Facade cleaners now reach high walls by rope or lift, which is slow, costly and puts people at risk. They need a six-rotor drone that washes a wall with a high-pressure jet. A pump on the ground feeds it through a hanging hose. The pilot stands below and needs a picture of the wall and a warning of its distance.

Two people bring the drone in a van, set it up on a pavement and fly it many times a day. Rebounding spray wets it from all sides. Between flights one person must be able to put in a fresh battery without tools.

The maker is a small drone builder with its own machining and sheet-metal shop. It cannot weld aluminium, and it pays for no injection mould larger than a hand.

| Item | Target or limit |
|---|---|
| Yearly volume | 200 |
| Water | 10 L/min at 207 bar |
| Hose (given) | 14 mm outside, M14 × 1.5 nut; 100 m full of water weighs 21 kg, all carried by the drone |
| Attachments at the nozzle | 2 kg |
| Aim of the jet | at least 8° above level to 40° below |
| Mass ready to fly, without hose and attachments | 42 kg at most |
| Landing place, rotors turning | 3.2 m square |
| Packed for the van | 1.3 × 1.3 × 0.85 m at most |
| Flight with the whole hose | 8 min at least |
| Battery change | 2 min at most |
| Making cost | 9,000 euros at most |

The designer's answer:

**What the hose and the jet ask**

The drone may lift 37 kg of its own, 21 kg of hose and 2 kg of attachments: 60 kg, or 10 kgf (98 N) per rotor. The jet leaves at √(2 × 20.7 MPa / 1,000 kg/m³) = 203 m/s, so it pushes back with 0.167 kg/s × 203 = 34 N. A lean of 34/589, about 3.3°, holds that.

**1. Rotors that fit both the pad and the van**

I take 914 mm propellers. Neighbouring motors stand at least 1,033 mm apart, which leaves 119 mm between the discs.
- 762 mm propellers need about 914/762 times the power. The estimated hover current rises from 140 to 168 A, and a 28 Ah battery with 20 % in reserve then lasts 8.0 min, with no margin.
- 1,016 mm propellers, with the same layout scaled up to keep the gap, make the end arms 96 mm longer. The discs then span 2 × 1,071 + 1,016 = 3,158 mm, which leaves 21 mm at each end of the landing place. Even with the extra length shared between both sides of the folds, the packed width grows to about 1,168 + 96 = 1,264 mm of the 1,300 allowed. Both margins are too thin.

The motors drive directly. I estimate 13 kgf at the rated 5 N m and 26 kgf (255 N) at the 10 N m peak. The motors' stators and magnet rings and the folding blades are bought.

**2. Two hubs with the battery between them**

In a star, motors this far apart sit about 1,034 mm from the centre. With folds 250 mm out, past the battery, the fold would carry 255 N × 0.784 m = 200 N m. Two hubs joined by rails bring the roots closer: the longest arm has 655 mm from fold to motor, so 167 N m. They also leave an open bay for the battery.

The rails are 30 × 40 × 1.5 mm tubes of 6063-T6, 310 mm apart. Twice the weight is 196 N per rotor. Ignoring the relief from the hubs' own weight, mid-rail bending is 196 × (975 + 2 × 517) / 2 = 197 N m per rail, under 90 MPa.

**3. Hubs without welding**

Each hub is two 2 mm plates, 50 mm apart. Square stubs lie between them in split clamps. Shoulder screws in reamed holes take the arm's moment in shear: 255 N × 806 mm / 40 mm / 2 = 2.6 kN each.

Carbon plates would save about 0.7 kg (four of 0.08 m² × 2 mm × 1.1 g/cm³). The mass limit leaves 5 kg, so the cost aim decides for laser-cut 6061-T6.

**4. Arms that fold and lock by hand**

The arms are 40 × 37 mm carbon tubes. The longest sees 255 N × 558 mm at its socket's mouth, which is 85 MPa.

A latch on the joint's flank pulls at mid-height. To keep a 50 mm face shut it would need 167 N m / 25 mm = 6.7 kN. Instead a threaded sleeve, M52 × 1.5, bridges the split as a tube, and its 45° cone draws the faces together. Even if its whole wall were as thin as under the grip flutes, the arm's bending would put less than 45 MPa on it. Root and socket are 7075-T6. The 5 mm hinge pin guides the unlocked arm.

**5. Hose weight kept off the water fitting**

The hose hangs by a mesh grip from an eye bolt 21 mm behind the middle, and a slack bight leads to the inlet. The eye pulls on two 16 × 2 mm carrier tubes, clamped to cross tubes between the landing hoops. From the hose each sees about 18.5 N m, or 67 MPa, in steady flight.

**6. Aiming the jet**

Two kilograms at the tip, 253 mm from the pivot, make 5.0 N m; the lance adds about 0.3. The servo gives 2.2 N m continuously, too little directly. An 18-tooth pinion on a 72-tooth sector gives 2.2 × 4 × 0.9 = 7.9 N m. One stop pin ends the travel at 14° up and 41° down. The aircraft leans against the jet by 3.3° with hose and attachments, and by 34/363, about 5.4°, with neither, so a stop at 10° would leave only 6.7° to 4.6° above level.

At 14° the jet comes 57 mm higher at the front motor's mount, 778 mm ahead of the pivot, than at 10°. From a lance unit 60 mm higher it would strike the mount; as placed, it passes 36 mm under the mount and 28 mm under the lamp. The housing's upper front spacer stays 2.8 mm clear of the raised nipple; 2 mm lower and 2 mm further forward it would leave 0.4 mm.

A DN4 jumper hose makes one turn inside the housing, so the supply hose does not move with the lance.

**7. A battery that lifts out**

The carrier tubes cross the space below and the rails close the sides, so the pack leaves upward. Bevelled bars and rubber rollers guide it, and a spring plunger latches it. The change is: pull the plug, pull the plunger, lift 9.5 kg.

**8. Current inside, spray outside**

- Two 25 mm² leads feed the rear distribution board. Two 16 mm² feeders run through one rail to the front board.
- Each board supplies three motors through sealed plugs. Leads run inside stubs and arms; speed controllers sit under the motors.
- The boards are potted, and the space between the plates drains. The flight electronics sit above the front upper plate, under a canopy. A foam seal round the plate and a gasketed hatch in it are meant to keep spray out, and membrane vents let the space breathe.
- A camera with a lamp and a radar look ahead from the nose.

**Making, at 200 aircraft a year**

- Laser-cut 6061: hub plates, webs, cage sides, lance cheeks, tray. Fitted holes are reamed afterwards.
- Laser-cut and bent 5052: battery floor and brackets, with inside radii of 2 to 3 mm.
- Sawn tube and bar: rails, stubs, carriers. Motor mounts are cut from one extruded section, then milled.
- Turned, then milled where needed: fold joints, motor bells, water fittings.
- Milled: clamps, rail plugs, controller cases, propeller yokes.
- Vacuum-formed ASA: canopies, too large for the mould limit. The walls lean 2° for release.
- Injection moulded: only the small lamp domes and capacitor hoods, 1,200 of each.
- Bent 6063 tube: landing hoops, bent in the soft T4 temper to a 60 mm radius, then aged and painted.

**Assembly and service**

1. Build the battery cage and lay the rails against it.
2. Screw the rail plugs to the lower hub plates and slide them wet into the rails, so that the plates set their place.
3. Fit stubs with their fold joints, then boards, hoops and cross tubes.
4. Build the lance unit on its tray and clamp it to the carriers.
5. Build each arm with its drive, slide it wet into its socket and peg it.
6. Plug in the motors, close the hubs, and fit electronics, hatch and canopies.
7. Fit propellers, battery and hose.

For service, a motor lifts off on its case lid and unplugs. The jumper unscrews at the inlet.

**Check against the brief**

| Target | Verdict |
|---|---|
| 200 a year | not shown: the processes suit it, with no large injection moulds, but machine hours have to be worked out |
| 10 L/min at 207 bar | 1.1 mm orifice, bought fittings rated 280 bar; flow and the maker's own water parts to be tested |
| Hose, 21 kg | its M14 × 1.5 nut fits the inlet union; 60 kg in all against an estimated 78 kgf at rated torque; to be tested |
| 2 kg at the nozzle | 5.3 of 7.9 N m with the weight at the tip; the jumper's stiffness comes on top, to be tested |
| Aim | met in still air; the extra lean in wind has to be worked out: upward, 14° from the airframe less the 3.3° lean leaves 10.7° above level, and less the 5.4° lean with neither hose nor attachments 8.6°; downward, 41° from the airframe |
| Mass, 42 kg | met: 37 kg |
| 3.2 m square | met: 2.86 m over the discs |
| Packed size | met: about 1.15 × 1.17 m; 0.70 m high, 0.76 m with the battery lead's loop |
| 8 min | 28 Ah / 140 A = 12 min to empty, 9.6 with reserve; to be tested |
| Battery change | no tools; time to be tested |
| View and distance | camera and radar fitted; the radar is blind below 1.5 m, with the wall 0.52 m from the front disc, so the warning must start earlier and stay on; to be tested |
| Spray | to be tested; the battery, its QS12 plug, the camera, the radar and the antennas have no water rating yet and need one, or a cover |
| Two people, van to pavement | 27.5 kg without the battery, about 14 kg each; arms lock by hand; to be tried |
| Many flights a day | not shown: the fatigue life of rails, folds and blade roots has to be worked out |
| 9,000 euros | not costed; aluminium plates, bought motor parts and formed canopies serve it; a priced parts list is needed before release |

Weak spots, all still open:
- People's safety is missed in two points. The motors have no branch fuses, and there is no wired stop button; the handset disarms them.
- Each motor needs a fuse that carries its peak but blows before the pack cuts off all six. Its place on the boards has to be worked out; its rating and a landing on five rotors have to be tested.
- Whoever changes the battery stands among the rotors, so a wired safety plug there must keep the motors off until it is pulled out by its cord from outside the discs. To be worked out are a circuit that keeps all six off even when a wire breaks, and a place from which the cord pulls the plug out without catching.
- The front feeders are rated 105 A, and at the 250 A limit they would carry about 125 A. The flight controller therefore holds the front three motors to 105 A together, which is their rated torque, and allows more only for a time found by test. Until then 78 kgf must do for 60 kg with the whole hose; whether that is enough in gusts is to be tested.
- Folded arms have no catch and must be strapped together. The strap isn't in the model yet and has to be added.
- Tilting down tightens the jumper from R44 to about R38; R35 is its limit. At 14° up it leaves the elbow 70 mm above the tray, heading forward and 26° down. Less half its own thickness, 66 mm are left to turn back in: 66 / (1 + cos 26°) gives just under R35, so it misses the limit, with the hose lying on the tray. The pivot must sit higher above the tray, or the jumper must allow a tighter bend; whether it then chafes there or bends tighter in places needs a test first.
- I estimate blade flutter at 5,900 rpm, but at 4,700 with pessimistic stiffness, against 4,300 in use. This needs a test first.

The model that follows has neither the fuses nor the safety plug yet. Both hold up its release, for people's safety.

design.py (build123d, millimetres) builds the pieces and their assembly, and ends with product, the parts list, where each made piece names the folder of its shop programs. Its other words: bodies: what moves as one, the first standing still; joins: how the copies of a body hold; joints: a tree, each at 0 in the pose drawn; stops: copies that meet at the end of a range; couples: gears, screws, belts and cables; cables: drawn only; order: each copy with the way it comes from, and how far; show: about six seconds of the product at work; carries: the load of its use; yearly: how many are made in a year; spec: the ratings, loads, sizes and flows of such a product; drives: what moves each axis; tools: tool points with their payload; balances: it walks, flies, swims or balances; tolerances: datums, sizes and fits that matter, by piece. Part 1 of 5:

FILE: design.py
"""Hose-fed facade-washing hexacopter. The nose points to -x."""
import math
from functools import cache

from build123d import *


# ---------------------------------------------------------------- threads and screws
PITCH = {3: 0.5, 4: 0.7, 5: 0.8, 6: 1.0}
CLEAR = {3: 3.4, 4: 4.5, 5: 5.5}
CAP_HEAD = {3: (5.5, 3, 2.5), 4: (7, 4, 3), 5: (8.5, 5, 4)}  # ISO 4762: across, high, key
BUTTON_HEAD = {3: (5.7, 1.65, 2), 4: (7.6, 2.2, 2.5), 5: (9.5, 2.75, 3)}  # ISO 7380
LOCK_NUT = {4: (7, 3.2, 5), 5: (8, 4.7, 6.2)}
CLINCH_HOLE = 4.2  # for self-clinching M3 nuts and standoffs
FITTED_D, FITTED_L, FITTED_THREAD_L, FITTED_PLAY = 6, 10, 7, 0.05  # M5 shoulder screws in reamed holes
RIVET_NUT = {4: (6, 7.4, 0, 9.5), 5: (7, 10, 1, 9.5)}  # hole, head, how far the head stands proud (0: countersunk), length as set
LEAD_IN = 0.5
UP, DOWN, AHEAD, BACK, LEFT, RIGHT = (0, 0, 1), (0, 0, -1), (1, 0, 0), (-1, 0, 0), (0, 1, 0), (0, -1, 0)
BOTH = (1, -1)


def steps(*lands, edge=LEAD_IN, inside=False):
    """A turned outline [(along, diameter)] from lands (from, to, diameter), with its outer corners chamfered."""
    way, points = -1 if inside else 1, []
    for k, (start, end, d) in enumerate(lands):
        for at, inward, other in ((start, 1, k - 1), (end, -1, k + 1)):
            drop = way * (d - lands[other][2]) / 2 if 0 <= other < len(lands) else edge
            c = min(edge, drop)
            points += [(at, d - way * 2 * c), (at + inward * c, d)][::inward] if c > 0 else [(at, d)]
    return [p for k, p in enumerate(points) if k == 0 or math.dist(p, points[k - 1]) > 1e-6]


# ---------------------------------------------------------------- layout
ARM_Z = 575  # height of the arms and rails
END_MOTOR_X = 975
SIDE_MOTOR = (517, 926)
SIDE_SWEEP = 9  # degrees that a side arm leans toward its own end
PROPELLER_D = 914
# From the motor axis inward along each kind of arm: to the fold, and to the stub's inner end
TO_FOLD = {"end": 480, "front": 603, "rear": 655}
TO_STUB = {"end": 630, "front": 862, "rear": 862}
STUB_CLAMPS = {"end": (9, 72), "front": (11, 101), "rear": (11, 101)}  # from the stub's inner end
# Kind, motor x and y, heading, side to which it folds, sense of rotation, heading of the propeller
ARMS = [
    ("end", -END_MOTOR_X, 0, 180, 1, 1, -46),
    ("front", -SIDE_MOTOR[0], -SIDE_MOTOR[1], 270 - SIDE_SWEEP, 1, -1, -60),
    ("rear", SIDE_MOTOR[0], -SIDE_MOTOR[1], 270 + SIDE_SWEEP, -1, 1, -70),
    ("end", END_MOTOR_X, 0, 0, 1, -1, -14),
    ("rear", SIDE_MOTOR[0], SIDE_MOTOR[1], 90 - SIDE_SWEEP, 1, 1, -44),
    ("front", -SIDE_MOTOR[0], SIDE_MOTOR[1], 90 + SIDE_SWEEP, -1, -1, -105),
]

# ---------------------------------------------------------------- rails and hubs (x from the middle of the aircraft, z from the arms)
RAIL_L, RAIL_W, RAIL_H, RAIL_WALL, RAIL_R, RAIL_Y = 504, 30, 40, 1.5, 2, 155
RAIL_END = RAIL_L / 2
RAIL_SCREW_Z, RAIL_HOLE_X = 14, 75
FILLER_L = 12
CROSS_X = (110, 227)  # the plates before and behind the battery
PLUG_SCREW_X = 247
LEG_X = 225
LEG_SCREWS = [(x, y) for x in (-17, 17) for y in (-8, 8)]
HUB_GAP, PLATE_T = 50, 2
DECK = HUB_GAP / 2
PLUG_IN, PLUG_OUT, PLUG_HEAD_W = 50, 35, 22.8
PLUG_PLAY = 0.7  # in the rail: it takes up the scatter of cage and rails, and epoxy fills it
PLUG_BORE, PLUG_FUNNEL, PLUG_MOUTH_CHAMFER = 20, 2, 0.6  # a feeder's 10 mm contact passes beside the other's 8 mm lead
PLUG_BOLT_X, PLUG_BOLT_SEAT = (267, 279), 9
WEB_X, WEB_T, WEB_SCREWS, WEB_NOTCH = (289, 370), 8, (296, 330, 363), (34, 20)
CANOPY_SCREW_X = 258
POST_AT, POST_W = (456, 70), 12
CROSS_T, CROSS_R, CROSS_DECK_SCREW_Y = 8, 2, 60
PLATE_INSET, PLATE_TONGUE, PLATE_NOTCH = 6, (222, 120), (459, 44)  # from the canopy's plan; x and y of the tongue on the cross plate; x and width of the notch for the sleeve
LOWER_PLATE_X, UPPER_PLATE_EAR = 253, (232, 135)  # the lower plate clears the legs, the upper one reaches under the canopy's sill
PLATE_WINDOW = (312, 0, 56, 110, 10)  # over the plugs: x, y, length, width, corner radius
HATCH_RIM, HATCH_R, HATCH_SEAL_T, HATCH_GAP, HATCH_SCREWS = 7, 6, 3, 2, [(x, y) for x in (-29, 29) for y in (-56, 56)]
ENTRY_HOLE = (336, 80, 20)  # on each side, for the leads to the deck: x, y, diameter
LEAD_HOLE, RADAR_HOLE = (262, 104, 28), (388, -48, 14)  # x, y, diameter
DRIVER_HOLE = 8
PORT_HOLES = (5, 24, 12)  # in the bulkhead: count, pitch, diameter
STUB_W, STUB_WALL, STUB_R = 40, 2, 4
STUB_SCREWS = (10, 25)  # from the stub's outer end
ANTENNA_AT, ANTENNA_L, ANTENNA_STUD = 182, 100, 9
ROOT_CLAMP_W, ROOT_CLAMP_T, ROOT_CLAMP_H, ROOT_CLAMP_SCREW_Y, STUB_PLAY = 64, 12, 16, 26, 0.6
CORE_L, CORE_WINDOW, CORE_RELIEF = 12, (26, 20, 4.5), (6.5, 1.5)

# ---------------------------------------------------------------- canopy
CANOPY_RIM, CANOPY_WALL, CANOPY_DRAFT, CANOPY_EDGE_R = -26, 2, 2, 5
CANOPY_SIDE, CANOPY_NOSE = 171, 468
CANOPY_PLAN = [(260, 90, 20), (243, 116, 20), (219, CANOPY_SIDE, 9), (292, CANOPY_SIDE, 60), (352, 217, 30), (437, 204, 16), (CANOPY_NOSE, 98, 40)]  # x, y, corner radius
CANOPY_ROOF = [(210, 101, 118, 87, 48), (262, 100, 118, 86, 46), (310, 95, 116, 83, 32), (355, 88, 112, 79, 26), (400, 79, 106, 73, 26), (440, 68, 100, 63, 25), (478, 51, 94, 47, 22)]  # x, crown, crease y, crease z, eaves
CANOPY_EAVES_Y, CANOPY_CREASE_R = 225, 14
CANOPY_SILL, CANOPY_SILL_Y, CANOPY_SILL_X, CANOPY_SILL_R, CANOPY_GAP, SIDE_NOTCH_Y = 30.5, 138, 268, 6.5, 0.6, 207
CANOPY_HOLE, CANOPY_WASHER_T, CANOPY_PADS, WASHER_SQUEEZE = 5, 1.5, (1.5, 2.5, 3.5), 0.3
SEAL_INSETS, SEAL_T = (2.5, 15), 5  # closed-cell foam round the deck, from the canopy's plan; the wall squeezes its free lip of 3.5 by a third
SEAL_BACK = [(258, 88), (241, 114), (232, 135), (250, 135), (268, 88)]  # where the canopy's sill stands on it

# ---------------------------------------------------------------- fold joint (x along the arm from the split)
TUBE_D, TUBE_BORE, TUBE_SEAT, TUBE_END = 40, 37, 22, 55
FOLD_THREAD, FOLD_PITCH, FOLD_THREAD_END, FOLD_HEAD, FOLD_PILOT_D, FOLD_BORE = 52, 1.5, -20, 34, 50, 27  # M52 x 1.5 on the root
SPIGOT_W, SPIGOT_L, SPIGOT_R = 35.65, 34, 3  # epoxy fills the gap to the extruded stub
FOLD_PIN, FOLD_PIN_D, FOLD_PIN_M6, FOLD_PIN_L, FOLD_PIN_SEAT, LUG_HOLE = (-11, 17), 5, 0.01, 26, 4.99, 5.1  # the loose eye leaves the sleeve to seat the halves
FOLD_SLOT_H, FOLD_SLOT_L, FOLD_CORNER_R, FOLD_SPOT_D, LUG_R, LUG_NOSE_R, LUG_H = 14, 18.35, 10.9, 7, 6, 5.9, 13.9  # the slot's floor stops the fold
SOCKET_FLANGE, SOCKET_D, SOCKET_L, SOCKET_BORE = 7, 43, 97, 24
ORING_X, ORING_BORE, ORING_CORD = 16, 40, 2
SLEEVE_D, SLEEVE_L, SLEEVE_TRAVEL = 57, 54, 38
SLEEVE_BORE, SLEEVE_TAIL_BORE, SLEEVE_RELIEF = FOLD_PILOT_D + 0.4, SOCKET_D + 0.2, (FOLD_THREAD_END + 0.5, FOLD_THREAD_END + 3.5, FOLD_THREAD + 0.3)
SLEEVE_FLUTES, FLUTE_D, FLUTE_DEPTH, FLUTE_L = 10, 12, 0.6, 30
SLEEVE_NOSE = 1 - FOLD_HEAD  # clear of the stub, so that only the cone stops the sleeve
SLEEVE_END = SLEEVE_NOSE + SLEEVE_L
COLLAR_D, COLLAR_X, COLLAR_SCREWS, PEG_HOLE = 49, SLEEVE_END + SLEEVE_TRAVEL, (70, 85), 3.1
ROOT_OUT = steps((-FOLD_HEAD - SPIGOT_L, -FOLD_HEAD, FOLD_PILOT_D), (-FOLD_HEAD, FOLD_THREAD_END, FOLD_THREAD), (FOLD_THREAD_END, 0, FOLD_PILOT_D), edge=1)
ROOT_IN = steps((-FOLD_HEAD - SPIGOT_L, 0, FOLD_BORE), inside=True)
ORING_GROOVE = (ORING_X - 1.35, ORING_X + 1.35, ORING_BORE)
on_cone = lambda d: (SOCKET_FLANGE + (FOLD_PILOT_D - d) / 2, d)  # the 45 degree seat by which the sleeve draws the socket onto the root
LUG_END = FOLD_PIN[0] - LUG_R
SOCKET_OUT = [(LUG_END, FOLD_PILOT_D), on_cone(FOLD_PILOT_D), on_cone(SOCKET_D), (SOCKET_L - 0.5, SOCKET_D), (SOCKET_L, SOCKET_D - 1)]
SOCKET_IN = steps((LUG_END, TUBE_SEAT, SOCKET_BORE), (TUBE_SEAT, SOCKET_L, TUBE_D + 0.1), edge=0.4, inside=True)
SLEEVE_OUT = [(SLEEVE_NOSE, SLEEVE_D - 1.2), (SLEEVE_NOSE + 0.6, SLEEVE_D), (SLEEVE_END - 6, SLEEVE_D), (SLEEVE_END - 1.5, SLEEVE_D - 3), (SLEEVE_END, SLEEVE_D - 7)]
SLEEVE_SEAT = [on_cone(SLEEVE_BORE), on_cone(SLEEVE_TAIL_BORE), (SLEEVE_END - LEAD_IN, SLEEVE_TAIL_BORE), (SLEEVE_END, SLEEVE_TAIL_BORE + 2 * LEAD_IN)]
SLEEVE_IN = [(SLEEVE_NOSE, FOLD_THREAD), (SLEEVE_RELIEF[0], FOLD_THREAD), *((x, SLEEVE_RELIEF[2]) for x in SLEEVE_RELIEF[:2]), (SLEEVE_RELIEF[1], SLEEVE_BORE), *SLEEVE_SEAT]
COLLAR_OUT = steps((COLLAR_X, SOCKET_L, COLLAR_D), edge=0.4)
COLLAR_IN = steps((COLLAR_X, SOCKET_L, SOCKET_D + 0.1), edge=0.3, inside=True)
COLLAR_GROOVES = [(x, x + 2, COLLAR_D - 0.8) for x in (COLLAR_X + 4, SOCKET_L - 6)]

# ---------------------------------------------------------------- drive unit (from where the motor axis crosses the arm)
MOUNT_X, MOUNT_D, MOUNT_SLIT = (-45, 30), 46, 1.5
MOUNT_FLANGE = (48, 16, 21)  # width, underside, top
MOUNT_LUG_W, MOUNT_FOOT = 16, (32, -39, -36)
MOUNT_RAMP = 20
PINCH_X, PINCH_Z = (-16, 16), -29
MOUNT_SCREWS = [(x, y) for x in (-37, 22) for y in (-19.5, 19.5)]
CABLE_X, CABLE_HOLE, GROMMET_WALL = -22, 17, 1.1
CASE_X, CASE_W, CASE_Z, CASE_R = (-88, 55), 54, (MOUNT_FLANGE[2], 41), 3
CASE_WALL, CASE_BOSS, LID_T = 2.5, 9, 5
DRAIN_D, DRAINS, DRIVER_TOP = 3.4, [(x, y) for x in (-70, 38) for y in (-19.5, 19.5)], 38.5
LID_TOP = CASE_Z[1] + LID_T
LID_SCREWS = [(x, y) for x in (CASE_X[0] + 4.5, -52, CASE_X[1] - 4.5) for y in (-22.5, 22.5)]
HOOD_X, HOOD_W, HOOD_H, HOOD_WALL, HOOD_DRAFT = (-87, -61), 36, 14, 1.8, 4
PHASE_X, PHASE_HOLE = 33.5, 14
PHASE_PLUG = ((-58, -45), (3.5, 17.5), (26, 38.5))  # x, y and z of its body, at the far end of the case from the leads' hole
PHASE_KEY, PHASE_NOSE = [(5, 27.5), (16, 27.5), (16, 32), (13, 37), (8, 37), (5, 32)], 6
MOTOR_SCREWS = [(x, y) for x in (-14, 14) for y in (-14, 14)]
BEARING_BORE, BEARING_RING, BEARING_D, BEARING_W, BALL_PITCH_D, BALL_D = 12, 17.1, 28, 8, 20, 4.8  # 6001
BEARING_Z = (50, 72)
CARRIER_TOP, BEARING_SEAT = BEARING_Z[1] + BEARING_W, BEARING_D + 0.02  # H7: the lower ring is bonded against its shoulder, the upper one floats
WAVE_BORE, WAVE_D, WAVE_H = 23.5, 27.6, 1  # as fitted under the upper ring
BEARING_GAP = (BEARING_Z[0] + BEARING_W, BEARING_Z[1])
SPACER_TUBE_OUT, SPACER_TUBE_IN = steps((*BEARING_GAP, 16), edge=0.3), steps((*BEARING_GAP, BEARING_BORE + 0.2), edge=0.3, inside=True)
STATOR_D, STATOR_BORE, STATOR_SEAT, STATOR_Z, STATOR_SLOTS = 96, 38, 56, (57, 73), 36
CARRIER_OUT = [(LID_TOP, 70), (50, 94), (51.5, 94), (51.5, 48), (STATOR_SEAT, 48), (STATOR_SEAT, STATOR_BORE - 0.04), (CARRIER_TOP - 0.5, STATOR_BORE - 0.04), (CARRIER_TOP, STATOR_BORE - 1)]
CARRIER_IN = steps((LID_TOP, BEARING_GAP[0], BEARING_SEAT), (BEARING_GAP[0], BEARING_GAP[1] - WAVE_H, 24), (BEARING_GAP[1] - WAVE_H, CARRIER_TOP, BEARING_SEAT), edge=0.3, inside=True)
CARRIER_WINDOWS = (6, 33.5, 15, 18)  # count, radius, width, degrees between the end centres
MOTOR_D, MAGNET_RING_Z, MAGNET_RING_BORE, MAGNET_BORE, MAGNETS = 104, (52, 84), 101, 97, 42
BELL_CEILING, BELL_TOP, BELL_HUB_D, BELL_HUB_Z, BELL_BOSS_D = 88, 94, 42, 81, 16.5
BELL_WINDOWS, BELL_WINDOW_D, BELL_WINDOW_DEPTH = 16, 20, 6.5
BELL_WINDOW_R = (MOTOR_D + BELL_WINDOW_D) / 2 - BELL_WINDOW_DEPTH  # to the middles of their arcs
BELL_SKIRT_Z, BELL_SKIRT_D, BELL_SKIRT_BORE = 74.5, MAGNET_RING_BORE + 0.09, 96  # the magnet ring is shrunk onto it
BELL_RELIEF = (MAGNET_RING_Z[1] - 1, MAGNET_RING_Z[1], MAGNET_RING_BORE - 0.4)  # lets the ring seat on the shoulder
BELL_OUT = [(BELL_SKIRT_Z, BELL_SKIRT_D - 0.6), (BELL_SKIRT_Z + 0.8, BELL_SKIRT_D), (MAGNET_RING_Z[1], BELL_SKIRT_D), (MAGNET_RING_Z[1], MOTOR_D), (89.5, MOTOR_D), (90.5, MOTOR_D - 3), (BELL_TOP, 48)]
BELL_IN = [(BELL_SKIRT_Z, BELL_SKIRT_BORE), (BELL_CEILING, BELL_SKIRT_BORE), (BELL_CEILING, BELL_HUB_D), (BELL_HUB_Z, BELL_HUB_D), (BELL_HUB_Z, BELL_BOSS_D), (CARRIER_TOP, BELL_BOSS_D),
           (CARRIER_TOP, BEARING_BORE), (BELL_TOP - 0.3, BEARING_BORE), (BELL_TOP, BEARING_BORE + 0.6)]
TRIM_SCREWS, TRIM_SEAT_D, TRIM_SEAT_Z = [(x, y) for x in (-29, 29) for y in (-29, 29)], 6.5, 91
SHAFT_HEAD_D, CLIP_T = 16, 1
SHAFT_OUT = steps((47, CARRIER_TOP + 1, BEARING_BORE + 0.005), (CARRIER_TOP + 1, BELL_TOP, BEARING_BORE + 0.04), (BELL_TOP, BELL_TOP + 3, SHAFT_HEAD_D))  # k5 in the bearings
CLIP_GROOVE = (BEARING_Z[0] - CLIP_T - 0.1, BEARING_Z[0], 11.5)  # DIN 471 for a 12 mm shaft
YOKE_T, YOKE_HUB_D, PIVOT_X, PIVOT_R, PIVOT_D = 12, 42, 36, 13, 8
YOKE_TOP = BELL_TOP + YOKE_T
YOKE_SCREWS = [(x, y) for x in (-11, 11) for y in (-11, 11)]
WASHER_T, ROOT_T, ROOT_R, STRAP_T, STRAP_WAIST = 0.5, 9, 15, 4, 20
PIVOT_SEAT, BLADE_BUSH_D = 4, 10  # the bolt's shoulder fits bored holes in yoke and strap
PIVOT_PLAY = 0.02  # of the shoulder in each hole
PAD_T, PAD_ROOM, PIVOT_THREAD_L = 2.5, 2, 8  # the squeezed pad gives the blade its friction
BLADE_Z = YOKE_TOP + WASHER_T + ROOT_T / 2
STRAP_Z = YOKE_TOP + 2 * WASHER_T + ROOT_T + PAD_ROOM
PIVOT_SHOULDER = STRAP_Z + STRAP_T - YOKE_TOP + PIVOT_SEAT
# From the pivot: leading edge, trailing edge, thickness, pitch angle, how square the section is
BLADE_ROWS = [(3, 13, -13, 8.6, 0, 1), (15, 13, -13, 8.6, 0, 1), (27, 13.5, -14, 8.6, 2, 0.9), (45, 16, -24, 8.6, 10, 0.4), (68, 20, -38, 8.6, 16, 0), (100, 24, -47, 8.4, 19, 0), (145, 24, -42, 7.5, 16, 0),
              (200, 21, -35, 6.3, 13, 0), (270, 18, -29, 5, 11, 0), (340, 14, -23, 3.7, 9.5, 0), (395, 9, -17, 2.6, 8.5, 0), (PROPELLER_D / 2 - PIVOT_X, 0, -13, 1.8, 8, 0)]
BLADE_LAND, BLADE_CAMBER, BLADE_NOSE = 0.6, 0.03, 2.2  # the last draws the thickest place forward, to 27 per cent of the chord
BLADE_CONE = 1  # degrees; the blade's own pull then takes much of the thrust's moment off the root
HOLDER_X, HOLDER_BORE, LAMP_SCREW_X = (43, 60), 26, 49
HOLDER_OUT = steps((HOLDER_X[0], TUBE_END, TUBE_BORE - 0.15), (TUBE_END, HOLDER_X[1], TUBE_D))
HOLDER_IN = steps((*HOLDER_X, HOLDER_BORE), inside=True)
LAMP_BOARD_T, LAMP_BOARD_D = 1.6, 39.6
DOME_D, DOME_TIP, DOME_WALL, DOME_TAB = 44.5, 76, 2.2, (22, 40)
DOME_RIB_X, DOME_RIB = 4, (1.2, 1.8)  # width, height

# ---------------------------------------------------------------- landing gear
LEG_D, LEG_WALL, LEG_BEND_R = 25, 1.5, 60
SOCKET_FLANGE_SIZE, LEG_SOCKET_D, LEG_SOCKET_L, LEG_BOLT_DROP, LEG_BORE = (44, 30, 4), 29.6, 42, 29, LEG_D + 0.3
FOOT_D, FOOT_L, FOOT_X = 42, 98, 280
KNEE_Z, TOE_X, TRACK_Y, HEEL_X, ARCH_X, ARCH_Z = 455, 420, 275, 200, 122, 120
LEG_TOP = ARM_Z - RAIL_H / 2 - SOCKET_FLANGE_SIZE[2]
LEG_PLUG_OUT = steps((-34, 0, LEG_D - 2 * LEG_WALL - 0.15))
CROSS_TUBE_D, CROSS_TUBE_WALL, CROSS_TUBE_Z = 20, 1.5, 155
LEG_CLAMP_D, LEG_CLAMP_L, LEG_CLAMP_BOLT, LEG_CLAMP_LUG, TONGUE_T, TONGUE_R = 29, 18, 26, 4, 6, 8
LEG_CLAMP_GAP, LEG_CLAMP_EAR, LEG_CLAMP_SCREW = 1, (22.5, 4.5), (-18.5, 4.5)
EYE_NECK, EYE_COLLAR, EYE_PLUG = 13, 3, 22
EYE_OUT = steps((-EYE_COLLAR - EYE_NECK - TONGUE_R, 0, CROSS_TUBE_D), (0, EYE_PLUG, CROSS_TUBE_D - 2 * CROSS_TUBE_WALL - 0.15))
CARRIER_D, CARRIER_WALL, CARRIER_Y, CARRIER_Z, CARRIER_L = 16, 2, 28, 175, 744  # so low that the raised jet passes under the front motor
CROSS_CLAMP_W, CROSS_CLAMP_EAR, CROSS_CLAMP_SLIT = 24, 11, 1.5
SADDLE_L, SADDLE_T, SADDLE_H, SADDLE_BOLT_Y, SADDLE_X = 82, 12, 13, 12, (-277, 21)

# ---------------------------------------------------------------- battery bay
BATTERY_X, BATTERY_T, BATTERY_W = 166, 96, 251  # 14S 28 Ah smart pack
BATTERY_HEAD_T, BATTERY_HEAD_Z, BATTERY_TRAVEL = 112, (606, 655), 300
CAGE_T, CAGE_BAR, CAGE_BAR_Z, CAGE_BOTTOM = 3, 8, (380, 483), 364
CAGE_Y = RAIL_Y - RAIL_W / 2 - CAGE_T
CAGE_RAMP = (9, 1, 18)  # the bars' lead-in for the pack: its width, and the heights of its foot and its top
CAGE_BAR_X = (BATTERY_X - BATTERY_T / 2 - 4.5, BATTERY_X + BATTERY_T / 2 + 4.5)
FLOOR_T, FLOOR_LIP, FLOOR_SCREW_Y, CUSHION_T, BEND_R = 2, 16, 95, 3, 2
FLOOR_TOP = CAGE_BAR_Z[0] - CAGE_BAR / 2
BATTERY_BOTTOM = FLOOR_TOP + CUSHION_T
ROLLER_D, ROLLER_WALL, ROLLER_Z, AXLE_D = 12, 2.9, 20, 6
ROLLER_SQUEEZE = 0.3  # keeps the pack from rattling
LATCH_Y, LATCH_THREAD, LATCH_PIN_D, LATCH_STROKE, LATCH_POCKET = 46, 12, 6, 9, (9, 6.5)  # index plunger M12 x 1.5
ROLLER_Y = (BATTERY_W + ROLLER_D) / 2 - ROLLER_SQUEEZE
AXLE_L = CROSS_X[1] - CROSS_X[0] - CROSS_T
AXLE_OUT = steps((0, AXLE_L, AXLE_D), edge=0.3)
ROLLER_L = AXLE_L - 1
ROLLER_RELIEF = (ROLLER_L + 6, ROLLER_L - 1, 5)  # the notch in which a roller turns clear of the cage's side: length at its mouth and at its floor, depth
INLET_Y, INLET_Z, INLET_SCREW_X = 192, 505, 20  # the battery's socket hangs from the far rail
INLET_BRACKET_W, INLET_BRACKET_T, INLET_BEND_R = 64, 3, 3

# ---------------------------------------------------------------- lance unit
TRAY_X, TRAY_W, TRAY_T = (-286, 30), 92, 3
TRAY_TOP = CARRIER_Z + SADDLE_H + TRAY_T
HOSE_SLOT = (-31, 74, 34)  # x, length, width: it passes the hose's nut
CHEEK_T, CHEEK_Y = 4, 22
CHEEK_OUTLINE = [(-268, 333), (-208, 333), (-206, 289), (-179, 286), (-146, 318), (-70, 241), (-68, 228), (-103, TRAY_TOP), (-250, TRAY_TOP), (-265, 211)]
SPACERS, SPACER_D = [(-256, 328), (-250, 222), (-149, 260), (-87, 239)], 8  # the first keeps clear of the raised nipple, the rear two of the jumper's loop
SPACER_OUT = steps((0, 2 * CHEEK_Y, SPACER_D), edge=0.3)
CUBE_W, CUBE_T, CUBE_X, CUBE_FOOT_SCREW, CUBE_TOP_HOLE_Y = 23, 20, (-199, -173, -147, -121), 7, 8
SPARE_HOLE_X = 2 * CUBE_X[0] - CUBE_X[1]  # the cheeks' row of holes has one more than there are cubes
LANCE_PIVOT = (-227, 306)
TILT_RANGE = (-14, 41)  # positive points the lance down; the stop pin ends it both ways
MODULE, PINION_TEETH, SECTOR_TEETH, BACKLASH = 1, 18, 72, 0.1
SECTOR_SPAN, SECTOR_T, SECTOR_HUB_R = (210, 295), 6, 15
SERVO_AXIS = (LANCE_PIVOT[0], LANCE_PIVOT[1] - MODULE * (PINION_TEETH + SECTOR_TEETH) / 2)
HORN_ANGLE = -30
SERVO_LEAN, SERVO_BODY, SERVO_OFFSET, SERVO_HOLES, SERVO_DEPTH = 17, (40, 20), 10, (48, 10), 28  # standard servo case
SERVO_NOTCH = (7, 4)  # passes the servo's leads, and lies under its lower ear: length, width
SPLINE_TEETH, SPLINE_D, SPLINE_ROOT, SPLINE_L = 25, 5.9, 5.4, 5  # standard servo spline
PINION_Y, PINION_HUB_D = (3, 11, 19), 14
BLOCK_L, BLOCK_W, WATER_BORE, PORT_THREAD, PORT_DEPTH = 44, 24, 6, 12, 15  # ports M12 x 1
STOP_D, STOP_SPIGOT_D, STOP_LEVER, STOP_GAP, STOP_SLOT_W, STOP_THREAD_L = 8, 6, 17, 0.05, 9, 9  # a pin from cheek to cheek under the swivel block
TILT_STOP = Vector(STOP_LEVER, -(BLOCK_W + STOP_D) / 2 - STOP_GAP).rotate(Axis.Z, TILT_RANGE[0])  # from the pivot
STOP_AT, STOP_END = (LANCE_PIVOT[0] + TILT_STOP.X, LANCE_PIVOT[1] + TILT_STOP.Y), CHEEK_Y + CHEEK_T - 0.2
STOP_OUT = steps((-STOP_END, -CHEEK_Y, STOP_SPIGOT_D - 0.03), (-CHEEK_Y, CHEEK_Y, STOP_D), (CHEEK_Y, STOP_END, STOP_SPIGOT_D - 0.03), edge=0.3)
PORT_RING, PORT_SEAT = (10, 1.5), (12.8, 2)  # an O-ring and its seat in each port
PORT_MOUTH_D, PORT_LEAD_ANGLE = 13.5, 20  # the ring's lead-in to ISO 3601-2, wider than the ring on its stud
PORT_LEAD_L = (PORT_MOUTH_D - PORT_SEAT[0]) / 2 / math.tan(math.radians(PORT_LEAD_ANGLE))
TRUNNION_D, TRUNNION_SHOULDER_D, TRUNNION_SHOULDER, TRUNNION_END, BUSH_D, JOURNAL_PLAY = 8, 12, 20.9, 27, 10, 0.06
SECTOR_SCREWS = [(-6, -8.5), (6, 8.5), (6, -8.5)]
NIPPLE_L, NIPPLE_D, LANCE_D, LANCE_L, LANCE_THREAD_L = 46, 15, 10, 149, 10  # lance threads M10 x 1
NIPPLE_STUD, NIPPLE_BODY = (steps(land, edge=0.7) for land in ((1 - PORT_DEPTH, 0, PORT_THREAD), (0, NIPPLE_L, NIPPLE_D)))
NIPPLE_OUT = [*NIPPLE_STUD[:2], (0, PORT_THREAD), (0, NIPPLE_D), *NIPPLE_BODY[2:]]  # the shoulder is flat to its rim, and seats round the port's mouth
NIPPLE_IN = [(1 - PORT_DEPTH, WATER_BORE), (NIPPLE_L, WATER_BORE)]
NIPPLE_RELIEF, NIPPLE_FLATS, NIPPLE_FLATS_Z = (-PORT_SEAT[1], 0, PORT_THREAD - 1.6), 13, (14, 28)
LANCE_OUT = steps((0, LANCE_L, LANCE_D), edge=0.7)
LANCE_IN = [(0, WATER_BORE), (LANCE_L, WATER_BORE)]
COUPLER_L, TIP_L, ORIFICE = 44, 12, 1.1
ANCHOR_X, ANCHOR_T, ANCHOR_W, ANCHOR_H, ANCHOR_SCREW_Y, UNION_D, UNION_Z = -94, 12, 40, 24, 14, 14, 13
HOSE_D, HOSE_KNEE, HOSE_SLOPE, HOSE_FERRULE = 14, 37, 45, (9, 39, 17)  # the supply hose's end; its ferrule: from, to, diameter
JUMPER_D, JUMPER_FERRULE, LOOP_AT, LOOP_R = 8, (22, 11), (-145, 243), 44  # the DN4 jumper may be bent to R35
EYE_THREAD, EYE_SHANK, EYE_RING = 5, 12, (10, 8.5, 5)  # the hose's eye bolt; its ring: height of the middle, radius, wire

# ---------------------------------------------------------------- electrics (in a hub's frame)
POWER_BOARD = (272, 56, 140)  # x of its middle, length, width
BOARD_T, BOARD_R, BOARD_LIFT, BOARD_SCREWS = 2.6, 3, 6, [(x, y) for x in (-23, 23) for y in (-65, 65)]
BOARD_TOP = -DECK + BOARD_LIFT + BOARD_T
MOTOR_SOCKET_X, MOTOR_SOCKET_Y, MOTOR_SOCKET_PITCH, MOTOR_SOCKET_HOLE = 16, (-42, 0, 42), 14, 6
MOTOR_SOCKET_BODY, MOTOR_SOCKET_W, MOTOR_SOCKET_H, MOTOR_PLUG_BACK = (-6, 20), 26, 13, 32
FEED_HOLE, FEED_PADS = 8, {"plus": (-20, 46), "minus": (-2, 46)}  # at both ends of the board
FEED_BASE, FEED_PIN, FEED_CAP, FEED_BARREL = (14, 8), (10, 20), (16, 24), (14, 16, 26)  # diameter, height above the board; the barrel's length
MODULE_PAD_Y, FUSE_AT, CAPACITOR_AT = -30, (-20, -16), (-11, 10)
POTTING_RIM, POTTING_COVER, POTTING_CLEAR, MASK_T = 1.5, 6.5, 4, 0.05  # round the board, over it, and from the screws; the solder mask
AVIONICS = {"Flight controller": (386, 0, 46, 72, 22), "Power module": (300, -120, 56, 34, 18), "Receiver": (300, 120, 58, 30, 15), "Bus hub": (392, -130, 46, 44, 14)}  # x, y, length, width, height
GNSS, TAPE_T = (370, 0, 50, 16), 3
BRIDGE_H, BRIDGE_W, BRIDGE_T, BRIDGE_Y, BRIDGE_SCREW_Y = 33, 16, 3, 40, 50
RADAR, RADAR_SCREW_Y = (442, 24, 70, 36), 28  # x, length, width, height
CAMERA_X, CAMERA_TILT, CAMERA_DROP, CAMERA_D, CAMERA_L, CAMERA_SCREW_Y = 392, 12, 63, 42, 32, 9
BRACKET_T, CAMERA_BRACKET_W, CAMERA_FOOT = 2, 32, 18
CAMERA_FOOT_SCREW_X = CAMERA_X + 12


# ================================================================ features
def at(origin, z_dir=UP, x_dir=None):
    return Location(Plane(origin=origin, z_dir=z_dir, x_dir=x_dir))


def rod(d, start, along, length):
    return Solid.make_cylinder(d / 2, length, Plane(origin=start, z_dir=along))


def holes(d, mouths, along, depth):
    add([rod(d, mouth, along, depth) for mouth in mouths], mode=Mode.SUBTRACT)


def tapped(d, mouths, along, depth, pitch=None):
    """Blind threads: the core hole runs two and a half pitches past the thread."""
    pitch = pitch or PITCH[d]
    holes(d, mouths, along, depth)
    holes(d - pitch, mouths, along, depth + 2.5 * pitch)


def countersinks(d, by, mouths, along):
    add([Solid.make_cone(d / 2 + by, d / 2, by, Plane(origin=mouth, z_dir=along)) for mouth in mouths], mode=Mode.SUBTRACT)


def lathe(outside, inside=None, axis=Axis.Z, grooves=()):
    """Revolves a turned outline, less its grooves (from, to, diameter)."""
    inside = inside or [(outside[0][0], 0), (outside[-1][0], 0)]
    flip = (lambda s, d: (s, d / 2)) if axis == Axis.X else (lambda s, d: (d / 2, s))
    with BuildSketch(Plane.XZ) as section:
        Polygon(*[flip(*p) for p in outside + inside[::-1]], align=None)
        for start, end, d in grooves:
            Polygon(flip(start, d), flip(end, d), flip(end, d + 20), flip(start, d + 20), align=None, mode=Mode.SUBTRACT)
    revolve(section.sketch, axis)


def slab(x, y, z, radius=0, mode=Mode.ADD):
    """A block between the limits x, y and z, with its upright corners rounded."""
    with BuildSketch(Plane.XY.offset(min(z))) as plan:
        with Locations((sum(x) / 2, sum(y) / 2)):
            size = abs(x[1] - x[0]), abs(y[1] - y[0])
            RectangleRounded(*size, radius) if radius else Rectangle(*size)
    extrude(plan.sketch, abs(z[1] - z[0]), dir=UP, mode=mode)


def span(width, middle=0):
    return middle - width / 2, middle + width / 2


def mirrored(half):
    return [p[:2] for p in half] + [(p[0], -p[1]) for p in half[::-1]]


def nearest(vertices, x, y):
    return min(vertices, key=lambda v: math.hypot(v.X - x, v.Y - y))


def gear_outline(teeth):
    """Involute teeth of 20 degrees, with a tooth on +x."""
    pitch_r = MODULE * teeth / 2
    base_r, tip_r, root_r = pitch_r * math.cos(math.radians(20)), pitch_r + MODULE, pitch_r - 1.25 * MODULE
    involute = lambda r: math.tan(math.acos(min(base_r / r, 1))) - math.acos(min(base_r / r, 1))
    half = lambda r: (math.pi * MODULE / 2 - BACKLASH) / (2 * pitch_r) + involute(pitch_r) - involute(r)
    polar = lambda r, a: (r * math.cos(a), r * math.sin(a), 0)
    radii, edges = [root_r + (tip_r - root_r) * k / 6 for k in range(7)], []
    for k in range(teeth):
        a, step = k * 2 * math.pi / teeth, 2 * math.pi / teeth
        edges += [Edge.make_spline([Vector(polar(r, a - half(r))) for r in radii]),
                  Edge.make_three_point_arc(polar(tip_r, a - half(tip_r)), polar(tip_r, a), polar(tip_r, a + half(tip_r))),
                  Edge.make_spline([Vector(polar(r, a + half(r))) for r in radii[::-1]]),
                  Edge.make_three_point_arc(polar(root_r, a + half(root_r)), polar(root_r, a + step / 2), polar(root_r, a + step - half(root_r)))]
    return Face(Wire(edges))


def bent(points, thickness, width, plane, radius=BEND_R):
    """A strip bent along its middle line in the plane, reaching half its width to each side."""
    with BuildLine() as line:
        FilletPolyline(*points, radius=radius + thickness / 2)
    path = Wire(line.edges())
    start = Plane(origin=path @ 0, z_dir=path % 0, x_dir=UP)
    add(plane.location * Solid.sweep(Face.make_rect(width, thickness, start), path))


# ================================================================ frame
@cache
def make_rail():
    with BuildPart() as rail:
        with BuildSketch(Plane.YZ):
            RectangleRounded(RAIL_W, RAIL_H, RAIL_R)
            RectangleRounded(RAIL_W - 2 * RAIL_WALL, RAIL_H - 2 * RAIL_WALL, RAIL_R - RAIL_WALL, mode=Mode.SUBTRACT)
        extrude(amount=RAIL_END, both=True)
        holes(CLEAR[3], [(x, -RAIL_W / 2, s * RAIL_SCREW_Z) for x in (*CROSS_X, PLUG_SCREW_X) for s in BOTH], LEFT, RAIL_W)
        holes(CLEAR[3], [(RAIL_HOLE_X, -RAIL_W / 2, 0)], LEFT, RAIL_W)
        holes(CLEAR[4], [(s * LEG_X + x, y, -RAIL_H / 2) for s in BOTH for x, y in LEG_SCREWS], UP, RAIL_WALL)
        hole, head = RIVET_NUT[4][:2]
        mouths = [(BATTERY_X + s * INLET_SCREW_X, RAIL_W / 2, 0) for s in BOTH]  # on the near rail they face the battery, and stay empty
        holes(hole, mouths, RIGHT, RAIL_WALL)
        countersinks(hole, (head - hole) / 2, mouths, RIGHT)
    return rail.part


PLUG_W, PLUG_H, PLUG_R = RAIL_W - 2 * RAIL_WALL - PLUG_PLAY, RAIL_H - 2 * RAIL_WALL - PLUG_PLAY, 1.5


@cache
def make_rail_filler():
    """Keeps the screws of the cage from crushing the rail."""
    with BuildPart() as filler:
        with BuildSketch(Plane.YZ):
            RectangleRounded(PLUG_W, PLUG_H, PLUG_R)
            Circle(PLUG_BORE / 2, mode=Mode.SUBTRACT)
        extrude(amount=FILLER_L / 2, both=True)
        for s in BOTH:
            countersinks(PLUG_BORE, PLUG_FUNNEL, [(s * FILLER_L / 2, 0, 0)], (-s, 0, 0))
        holes(CLEAR[3], [(0, -RAIL_W / 2, s * RAIL_SCREW_Z) for s in BOTH], LEFT, RAIL_W)
    return filler.part


@cache
def make_rail_plug():
    """Reaches from a rail's end between the hub plates. It is screwed to the lower plate first and bonded into the rail with it, so that the plate sets its place.
    The feeders are drawn through it on a cord."""
    floor = -RAIL_H / 2 + RAIL_WALL
    with BuildPart() as plug:
        with BuildSketch(Plane.YZ.offset(RAIL_END - PLUG_IN)):
            with Locations((0, floor + PLUG_H / 2)):
                RectangleRounded(PLUG_W, PLUG_H, PLUG_R)
        extrude(amount=PLUG_IN)
        chamfer(plug.faces().sort_by(Axis.X)[0].edges(), LEAD_IN)
        with BuildSketch(Plane.YZ.offset(RAIL_END)):
            RectangleRounded(PLUG_HEAD_W, HUB_GAP, PLUG_R)
        extrude(amount=PLUG_OUT)
        holes(PLUG_BORE, [(RAIL_END - PLUG_IN, 0, 0)], AHEAD, PLUG_IN + PLUG_OUT)
        countersinks(PLUG_BORE, PLUG_FUNNEL, [(RAIL_END - PLUG_IN, 0, 0)], AHEAD)
        countersinks(PLUG_BORE, PLUG_MOUTH_CHAMFER, [(RAIL_END + PLUG_OUT, 0, 0)], BACK)
        tapped(4, [(LEG_X + x, y, floor) for x, y in LEG_SCREWS], UP, 7.5)
        for x, d in ((CROSS_X[1], CLEAR[3]), (PLUG_SCREW_X, 3), (CANOPY_SCREW_X, 4)):
            holes(d, [(x, -RAIL_W / 2, s * RAIL_SCREW_Z) for s in BOTH], LEFT, RAIL_W)
        for s in BOTH:
            holes(FITTED_D, [(x, 0, s * DECK) for x in PLUG_BOLT_X], (0, 0, -s), PLUG_BOLT_SEAT)
        holes(5, [(x, 0, DECK) for x in PLUG_BOLT_X], DOWN, HUB_GAP)
    return plug.part


@cache
def make_hub_web():
    """Carries the arms' lift between the hub plates to a rail plug."""
    with BuildPart() as web:
        with BuildSketch(Plane.XZ):
            with Locations((sum(WEB_X) / 2, 0)):
                RectangleRounded(WEB_X[1] - WEB_X[0], HUB_GAP, 2)
            with Locations((WEB_X[0], 0)):
                SlotOverall(2 * WEB_NOTCH[0], WEB_NOTCH[1], mode=Mode.SUBTRACT)
        extrude(amount=WEB_T / 2, both=True)
        for s in BOTH:
            tapped(4, [(x, 0, s * DECK) for x in WEB_SCREWS], (0, 0, -s), 9)
    return web.part


def arm_frame(arm):
    """Where an arm's motor axis crosses it, with x outward."""
    return Location((arm[1], arm[2], ARM_Z), (0, 0, arm[3]))


def clamp_frames(arm):
    return [arm_frame(arm) * Pos(s - TO_STUB[arm[0]], 0, 0) for s in STUB_CLAMPS[arm[0]]]


def deck_screws():
    """Where both plates of a hub are screwed to the clamps, webs, posts and cross plate between them."""
    clamps = [(frame * Pos(0, s * ROOT_CLAMP_SCREW_Y, 0)).position for arm in ARMS[2:5] for frame in clamp_frames(arm) for s in BOTH]
    others = [*((x, RAIL_Y) for x in WEB_SCREWS), POST_AT, (CROSS_X[1], CROSS_DECK_SCREW_Y)]
    return [(p.X, p.Y) for p in clamps] + [(x, s * y) for x, y in others for s in BOTH]


def core_screws():
    """Where fitted screws go through plate, clamp and stub into a core: they carry the arm's moment in shear, 2.6 kN each at full thrust."""
    return [(frame.position.X, frame.position.Y) for arm in ARMS[2:5] for frame in clamp_frames(arm)]


def plug_bolts():
    """Where fitted screws take the plates' pull and push into the rail plugs."""
    return [(x, s * RAIL_Y) for x in PLUG_BOLT_X for s in BOTH]


def canopy_plan(inset=0):
    """The canopy's outline at its rim, or a line that runs inside it."""
    with BuildSketch() as plan:
        Polygon(*mirrored(CANOPY_PLAN)[::-1], align=None)
        for x, y, radius in CANOPY_PLAN:
            fillet([nearest(plan.vertices(), x, s * y) for s in BOTH], radius)
        if inset:
            offset(amount=-inset)
    return plan.sketch


def hub_plate_outline(upper):
    """Both plates follow the canopy's wall."""
    (tongue_x, tongue_y), (ear_x, ear_y), (notch_x, notch_w) = PLATE_TONGUE, UPPER_PLATE_EAR, PLATE_NOTCH
    with BuildSketch() as outline:
        add(canopy_plan(PLATE_INSET))
        with Locations((ear_x if upper else LOWER_PLATE_X, 0)):
            if upper:
                RectangleRounded(60, 2 * ear_y, 3, align=(Align.MIN, Align.CENTER))
            else:
                Rectangle(60, 400, align=(Align.MAX, Align.CENTER), mode=Mode.SUBTRACT)
        with Locations((tongue_x, 0)):
            RectangleRounded(60, 2 * tongue_y, 3, align=(Align.MIN, Align.CENTER))
        with Locations((notch_x, 0)):
            RectangleRounded(20, notch_w, 2.5, align=(Align.MIN, Align.CENTER), mode=Mode.SUBTRACT)
        if not upper:
            corners = [(LOWER_PLATE_X, tongue_y), (LOWER_PLATE_X, CANOPY_SIDE - PLATE_INSET)]
            fillet([nearest(outline.vertices(), x, s * y) for x, y in corners for s in BOTH], 3)
        with Locations(*deck_screws()):
            Circle(CLEAR[4] / 2, mode=Mode.SUBTRACT)
        with Locations(*core_screws(), *plug_bolts()):
            Circle(FITTED_D / 2, mode=Mode.SUBTRACT)
        with Locations(RADAR_HOLE[:2]):
            Circle(RADAR_HOLE[2] / 2, mode=Mode.SUBTRACT)
    return outline.sketch


@cache
def make_lower_plate():
    with BuildPart() as plate:
        extrude(hub_plate_outline(False), PLATE_T, dir=UP)
        holes(LEAD_HOLE[2], [(*LEAD_HOLE[:2], 0)], UP, PLATE_T)
        holes(CLEAR[3], [(RADAR[0], s * RADAR_SCREW_Y, 0) for s in BOTH], UP, PLATE_T)
        holes(CLINCH_HOLE, [(POWER_BOARD[0] + x, y, 0) for x, y in BOARD_SCREWS] + [(CAMERA_FOOT_SCREW_X, s * CAMERA_SCREW_Y, 0) for s in BOTH], UP, PLATE_T)
    return plate.part


@cache
def make_upper_plate():
    x, y, length, width, radius = PLATE_WINDOW
    with BuildPart() as plate:
        extrude(hub_plate_outline(True), PLATE_T, dir=UP)
        slab(span(length, x), span(width, y), (0, PLATE_T), radius, Mode.SUBTRACT)
        holes(ENTRY_HOLE[2], [(ENTRY_HOLE[0], s * ENTRY_HOLE[1], 0) for s in BOTH], UP, PLATE_T)
        holes(CLINCH_HOLE, [(x + u, y + v, 0) for u, v in HATCH_SCREWS], UP, PLATE_T)
        holes(DRIVER_HOLE, [(RADAR[0], s * RADAR_SCREW_Y, 0) for s in BOTH], UP, PLATE_T)
        holes(CLINCH_HOLE, [(GNSS[0], s * BRIDGE_SCREW_Y, 0) for s in BOTH], UP, PLATE_T)
    return plate.part


def hatch_outline():
    with BuildSketch() as outline:
        RectangleRounded(*(size + 2 * HATCH_RIM for size in PLATE_WINDOW[2:4]), HATCH_R)
        with Locations(*HATCH_SCREWS):
            Circle(CLEAR[3] / 2, mode=Mode.SUBTRACT)
    return outline.sketch


@cache
def make_deck_hatch():
    """Shuts the window in the front deck."""
    with BuildPart() as hatch:
        extrude(hatch_outline(), PLATE_T, dir=UP)
    return hatch.part


@cache
def make_hatch_seal():
    """Closed-cell foam."""
    _, _, length, width, radius = PLATE_WINDOW
    with BuildPart() as seal:
        extrude(hatch_outline(), HATCH_SEAL_T, dir=UP)
        slab(span(length), span(width), (0, HATCH_SEAL_T), radius, Mode.SUBTRACT)
    return seal.part


@cache
def make_nose_post():
    """Spaces the hub plates at the nose and takes a canopy screw."""
    with BuildPart() as post:
        Box(POST_W, POST_W, HUB_GAP)
        holes(4, [(-POST_W / 2, 0, 0)], AHEAD, POST_W)
        for s in BOTH:
            tapped(4, [(0, 0, s * DECK)], (0, 0, -s), 9)
    return post.part

@cache
def make_cross_plate():
    """Spans the rails before and behind the battery; its ears carry the rollers, and the front one takes the battery's latch."""
    ear_y, ear_z = 122, ROLLER_Z + 10
    half = [(CAGE_Y, -DECK), (CAGE_Y, ear_z), (ear_y, ear_z), (ear_y, DECK)]
    with BuildPart() as plate:
        with BuildSketch(Plane.YZ) as outline:
            Polygon(*half, *[(-y, z) for y, z in half[::-1]], align=None)
            fillet(outline.vertices(), CROSS_R)
            with Locations((-88, 0), (88, 0)):
                SlotOverall(62, 20, mode=Mode.SUBTRACT)
            SlotOverall(70, 14, mode=Mode.SUBTRACT)
        extrude(amount=CROSS_T / 2, both=True)
        holes(CLEAR[3], [(-CROSS_T / 2, s * ROLLER_Y, ROLLER_Z) for s in BOTH], AHEAD, CROSS_T)
        holes(LATCH_THREAD, [(-CROSS_T / 2, LATCH_Y, 0)], AHEAD, CROSS_T)
        for s in BOTH:
            tapped(3, [(0, s * CAGE_Y, t * RAIL_SCREW_Z) for t in BOTH], (0, -s, 0), 8)
            tapped(4, [(0, t * CROSS_DECK_SCREW_Y, s * DECK) for t in BOTH], (0, 0, -s), 9)
    return plate.part


@cache
def make_bulkhead():
    """Closes the front hub toward the empty bay; the row of holes, for payload leads, is blanked."""
    with BuildPart() as plate:
        with BuildSketch(Plane.YZ):
            RectangleRounded(2 * (CAGE_Y + CAGE_T) - 1, HUB_GAP, 2)
            with GridLocations(PORT_HOLES[1], 0, PORT_HOLES[0], 1):
                Circle(PORT_HOLES[2] / 2, mode=Mode.SUBTRACT)
        extrude(amount=CROSS_T / 2, both=True)
        for s in BOTH:
            tapped(4, [(0, t * CROSS_DECK_SCREW_Y, s * DECK) for t in BOTH], (0, 0, -s), 9)
    return plate.part


@cache
def make_root_clamp():
    """Half of a clamp: the core screw draws it and its hub plate onto the stub, whatever that measures."""
    with BuildPart() as clamp:
        with BuildSketch(Plane.YZ):
            with Locations((0, DECK)):
                Rectangle(ROOT_CLAMP_W, ROOT_CLAMP_H, align=(Align.CENTER, Align.MAX))
            RectangleRounded(STUB_W + STUB_PLAY, STUB_W, STUB_R - STUB_PLAY, mode=Mode.SUBTRACT)
        extrude(amount=ROOT_CLAMP_T / 2, both=True)
        holes(FITTED_D, [(0, 0, DECK)], DOWN, ROOT_CLAMP_H)
        tapped(4, [(0, s * ROOT_CLAMP_SCREW_Y, DECK) for s in BOTH], DOWN, 9)
    return clamp.part


@cache
def make_stub_core():
    """Under each clamp it keeps the stub's walls square and takes the screws from both plates, in threads that are tapped in line.
    It is slid in wet once the stub lies in the hub, and its own lower screw holds it while the epoxy cures."""
    with BuildPart() as core:
        with BuildSketch(Plane.YZ):
            RectangleRounded(SPIGOT_W, SPIGOT_W, SPIGOT_R)
            RectangleRounded(*CORE_WINDOW, mode=Mode.SUBTRACT)
        extrude(amount=CORE_L / 2, both=True)
        holes(5, [(0, 0, SPIGOT_W / 2)], DOWN, SPIGOT_W)
        for s in BOTH:
            holes(CORE_RELIEF[0], [(0, 0, s * SPIGOT_W / 2)], (0, 0, -s), CORE_RELIEF[1])
    return core.part


def stub_length(kind):
    return TO_STUB[kind] - TO_FOLD[kind] - FOLD_HEAD


def stub(kind):
    length = stub_length(kind)
    with BuildPart() as tube:
        with BuildSketch(Plane.YZ):
            RectangleRounded(STUB_W, STUB_W, STUB_R)
            RectangleRounded(STUB_W - 2 * STUB_WALL, STUB_W - 2 * STUB_WALL, STUB_R - STUB_WALL, mode=Mode.SUBTRACT)
        extrude(amount=length)
        holes(CLEAR[4], [(length - s, -STUB_W / 2, 0) for s in STUB_SCREWS], LEFT, STUB_W)
        holes(FITTED_D, [(s, 0, -STUB_W / 2) for s in STUB_CLAMPS[kind]], UP, STUB_W)
        if kind == "front":
            holes(RIVET_NUT[5][0], [(ANTENNA_AT, 0, -STUB_W / 2)], UP, STUB_WALL)
    return tube.part


def make_end_stub():
    return stub("end")


def make_front_stub():
    return stub("front")


def make_rear_stub():
    return stub("rear")


# ================================================================ canopy
@cache
def canopy_body(inset=0, below=0):
    """The canopy as a solid, or the room inside it: a drafted plan under a creased roof."""
    sections = []
    for x, crown, crease_y, crease_z, eaves in CANOPY_ROOF:
        drop = inset * (1.02 + 0.06 * (x > 420))
        with BuildSketch(Plane.YZ.offset(x)) as section:
            with BuildLine():
                ThreePointArc((-crease_y, crease_z - drop), (0, crown - drop), (crease_y, crease_z - drop))
                Polyline((crease_y, crease_z - drop), (CANOPY_EAVES_Y, eaves - inset * 1.12), (CANOPY_EAVES_Y, -80), (-CANOPY_EAVES_Y, -80), (-CANOPY_EAVES_Y, eaves - inset * 1.12), (-crease_y, crease_z - drop))
            make_face()
            fillet([v for v in section.vertices() if abs(abs(v.X) - crease_y) < 1], CANOPY_CREASE_R - inset)
        sections.append(section.sketch.face())
    with BuildPart() as body:
        with BuildSketch(Plane.XY.offset(CANOPY_RIM - below)):
            add(canopy_plan(inset - below * math.tan(math.radians(CANOPY_DRAFT))))
        extrude(amount=135 + below, dir=UP, taper=CANOPY_DRAFT)
        loft(sections, mode=Mode.INTERSECT)
        roof = [f for f in body.faces() if f.normal_at().Z > 0.5]
        walls = [e for f in body.faces() if abs(f.normal_at().Z) < 0.2 for e in f.edges()]
        fillet([e for f in roof for e in f.edges() if any(e.is_same(w) for w in walls)], CANOPY_EDGE_R - inset)
    return body.part


def canopy_screws():
    """Each screw's place on the canopy's outside, with the way that it faces."""
    lean = lambda z: (z - CANOPY_RIM) * math.tan(math.radians(CANOPY_DRAFT))
    sides = [((CANOPY_SCREW_X, s * (CANOPY_SIDE - lean(z)), z), (0, s, 0)) for s in BOTH for z in (RAIL_SCREW_Z, -RAIL_SCREW_Z)]
    return sides + [((CANOPY_NOSE - lean(0), s * POST_AT[1], 0), AHEAD) for s in BOTH]


CANOPY_NOTCH, NOSE_NOTCH, NOTCH_R = STUB_W / 2 + CANOPY_GAP, SLEEVE_D + 3, STUB_R + CANOPY_GAP
SIDE_NOTCH_X = SIDE_MOTOR[0] - (SIDE_MOTOR[1] - SIDE_NOTCH_Y) * math.tan(math.radians(SIDE_SWEEP))


def notch(plane, middle, width, top, radius, depth):
    """Cuts up from the rim, through the wall that lies within the depth from the plane."""
    with BuildSketch(plane) as outline:
        with Locations((middle, top)):
            RectangleRounded(width, 120, radius, align=(Align.CENTER, Align.MAX))
    extrude(outline.sketch, depth, mode=Mode.SUBTRACT)


@cache
def make_canopy():
    with BuildPart() as canopy:
        add(canopy_body())
        add(canopy_body(CANOPY_WALL, 15), mode=Mode.SUBTRACT)
        notch(Plane.YZ.offset(RAIL_END + CANOPY_GAP), 0, 400, CANOPY_NOTCH, NOTCH_R, -60)
        notch(Plane.YZ.offset(CANOPY_SILL_X), 0, 2 * CANOPY_SILL_Y, CANOPY_SILL, CANOPY_SILL_R, -60)
        notch(Plane.YZ.offset(CANOPY_NOSE), 0, NOSE_NOTCH, NOSE_NOTCH / 2, NOSE_NOTCH / 2 - 0.5, -20)
        for s in BOTH:
            notch(Plane.XZ.offset(s * (SIDE_NOTCH_Y - 15)), SIDE_NOTCH_X, 2 * CANOPY_NOTCH, CANOPY_NOTCH, NOTCH_R, s * 30)
        for place, way in canopy_screws():
            holes(CANOPY_HOLE, [Vector(place) + Vector(way) * 2], -Vector(way), 6)
    return canopy.part


@cache
def make_canopy_seal():
    """Stuck round the rim of the upper plate, it shuts the deck off from the spray: the canopy's wall wipes it all round, and at the nose it lies on the sleeve too."""
    with BuildPart() as seal:
        with BuildSketch(mode=Mode.PRIVATE) as room:
            Polygon(*mirrored(CANOPY_PLAN)[::-1], align=None)
            offset(amount=-SEAL_INSETS[1], kind=Kind.INTERSECTION)
            fillet(room.vertices(), 4)
        with BuildSketch():
            add(canopy_plan(SEAL_INSETS[0]))
            Polygon(*mirrored(SEAL_BACK)[::-1], align=None)
            add(room.sketch, mode=Mode.SUBTRACT)
            with Locations(*deck_screws()):
                Circle(BUTTON_HEAD[4][0] / 2 + 0.5, mode=Mode.SUBTRACT)
            with Locations(*[(sum(PLUG_BOLT_X) / 2, s * RAIL_Y) for s in BOTH]):
                SlotCenterToCenter(PLUG_BOLT_X[1] - PLUG_BOLT_X[0], 11, mode=Mode.SUBTRACT)
        extrude(amount=SEAL_T, dir=UP)
    return seal.part


# ================================================================ arms
@cache
def make_fold_root():
    """The fixed half of a fold: a square spigot that is bonded and screwed into the stub, the sleeve's thread, and a fork for the lug."""
    pin_x, pin_y = FOLD_PIN
    with BuildPart() as root:
        lathe(ROOT_OUT, ROOT_IN, Axis.X)
        with BuildSketch(Plane.YZ.offset(-FOLD_HEAD)):
            Circle(FOLD_PILOT_D)
            RectangleRounded(SPIGOT_W, SPIGOT_W, SPIGOT_R, mode=Mode.SUBTRACT)
        extrude(amount=-SPIGOT_L, mode=Mode.SUBTRACT)
        slab((-FOLD_SLOT_L, 1), (0, FOLD_PILOT_D), span(FOLD_SLOT_H), mode=Mode.SUBTRACT)
        with BuildSketch():
            with Locations(FOLD_PIN):
                Rectangle(15, 15, align=Align.MIN)
                Circle(FOLD_CORNER_R, mode=Mode.SUBTRACT)
        extrude(amount=FOLD_PILOT_D, both=True, mode=Mode.SUBTRACT)
        holes(FOLD_SPOT_D, [(pin_x, pin_y, FOLD_PIN_L / 2)], UP, 15)
        holes(FOLD_PIN_SEAT, [(pin_x, pin_y, -FOLD_PILOT_D / 2)], UP, FOLD_PILOT_D)
        holes(4, [(-FOLD_HEAD - s, -STUB_W / 2, 0) for s in STUB_SCREWS], LEFT, STUB_W)
    return root.part


@cache
def make_arm_socket():
    """The moving half of a fold: the tube is bonded into it, and the sleeve pulls on its cone until its face is tight on the root."""
    pin_x, pin_y = FOLD_PIN
    with BuildPart() as socket:
        lathe(SOCKET_OUT, SOCKET_IN, Axis.X, [ORING_GROOVE])
        with BuildSketch(Plane.YZ):
            Circle(FOLD_PILOT_D)
            with Locations((pin_y, 0)):
                Rectangle(2 * LUG_R, LUG_H, mode=Mode.SUBTRACT)
        extrude(amount=-20, mode=Mode.SUBTRACT)
        with BuildSketch():
            with Locations(FOLD_PIN):
                Rectangle(10, 30, align=(Align.MAX, Align.CENTER))
                Circle(LUG_NOSE_R, mode=Mode.SUBTRACT)
        extrude(amount=LUG_H, both=True, mode=Mode.SUBTRACT)
        holes(LUG_HOLE, [(pin_x, pin_y, -LUG_H)], UP, 2 * LUG_H)
        holes(PEG_HOLE, [(x, -SOCKET_D, 0) for x in COLLAR_SCREWS], LEFT, 2 * SOCKET_D)
    return socket.part


@cache
def make_lock_sleeve():
    """A union nut: it rides on the socket and is screwed onto the root. Its tail grips the O-ring, which keeps it from creeping.
    Cone and thread are hard anodised and greased."""
    with BuildPart() as sleeve:
        lathe(SLEEVE_OUT, SLEEVE_IN, Axis.X)
        with BuildSketch(Plane.YZ.offset(SLEEVE_NOSE)):
            with PolarLocations((SLEEVE_D + FLUTE_D) / 2 - FLUTE_DEPTH, SLEEVE_FLUTES):
                Circle(FLUTE_D / 2)
        extrude(amount=FLUTE_L, mode=Mode.SUBTRACT)
    return sleeve.part
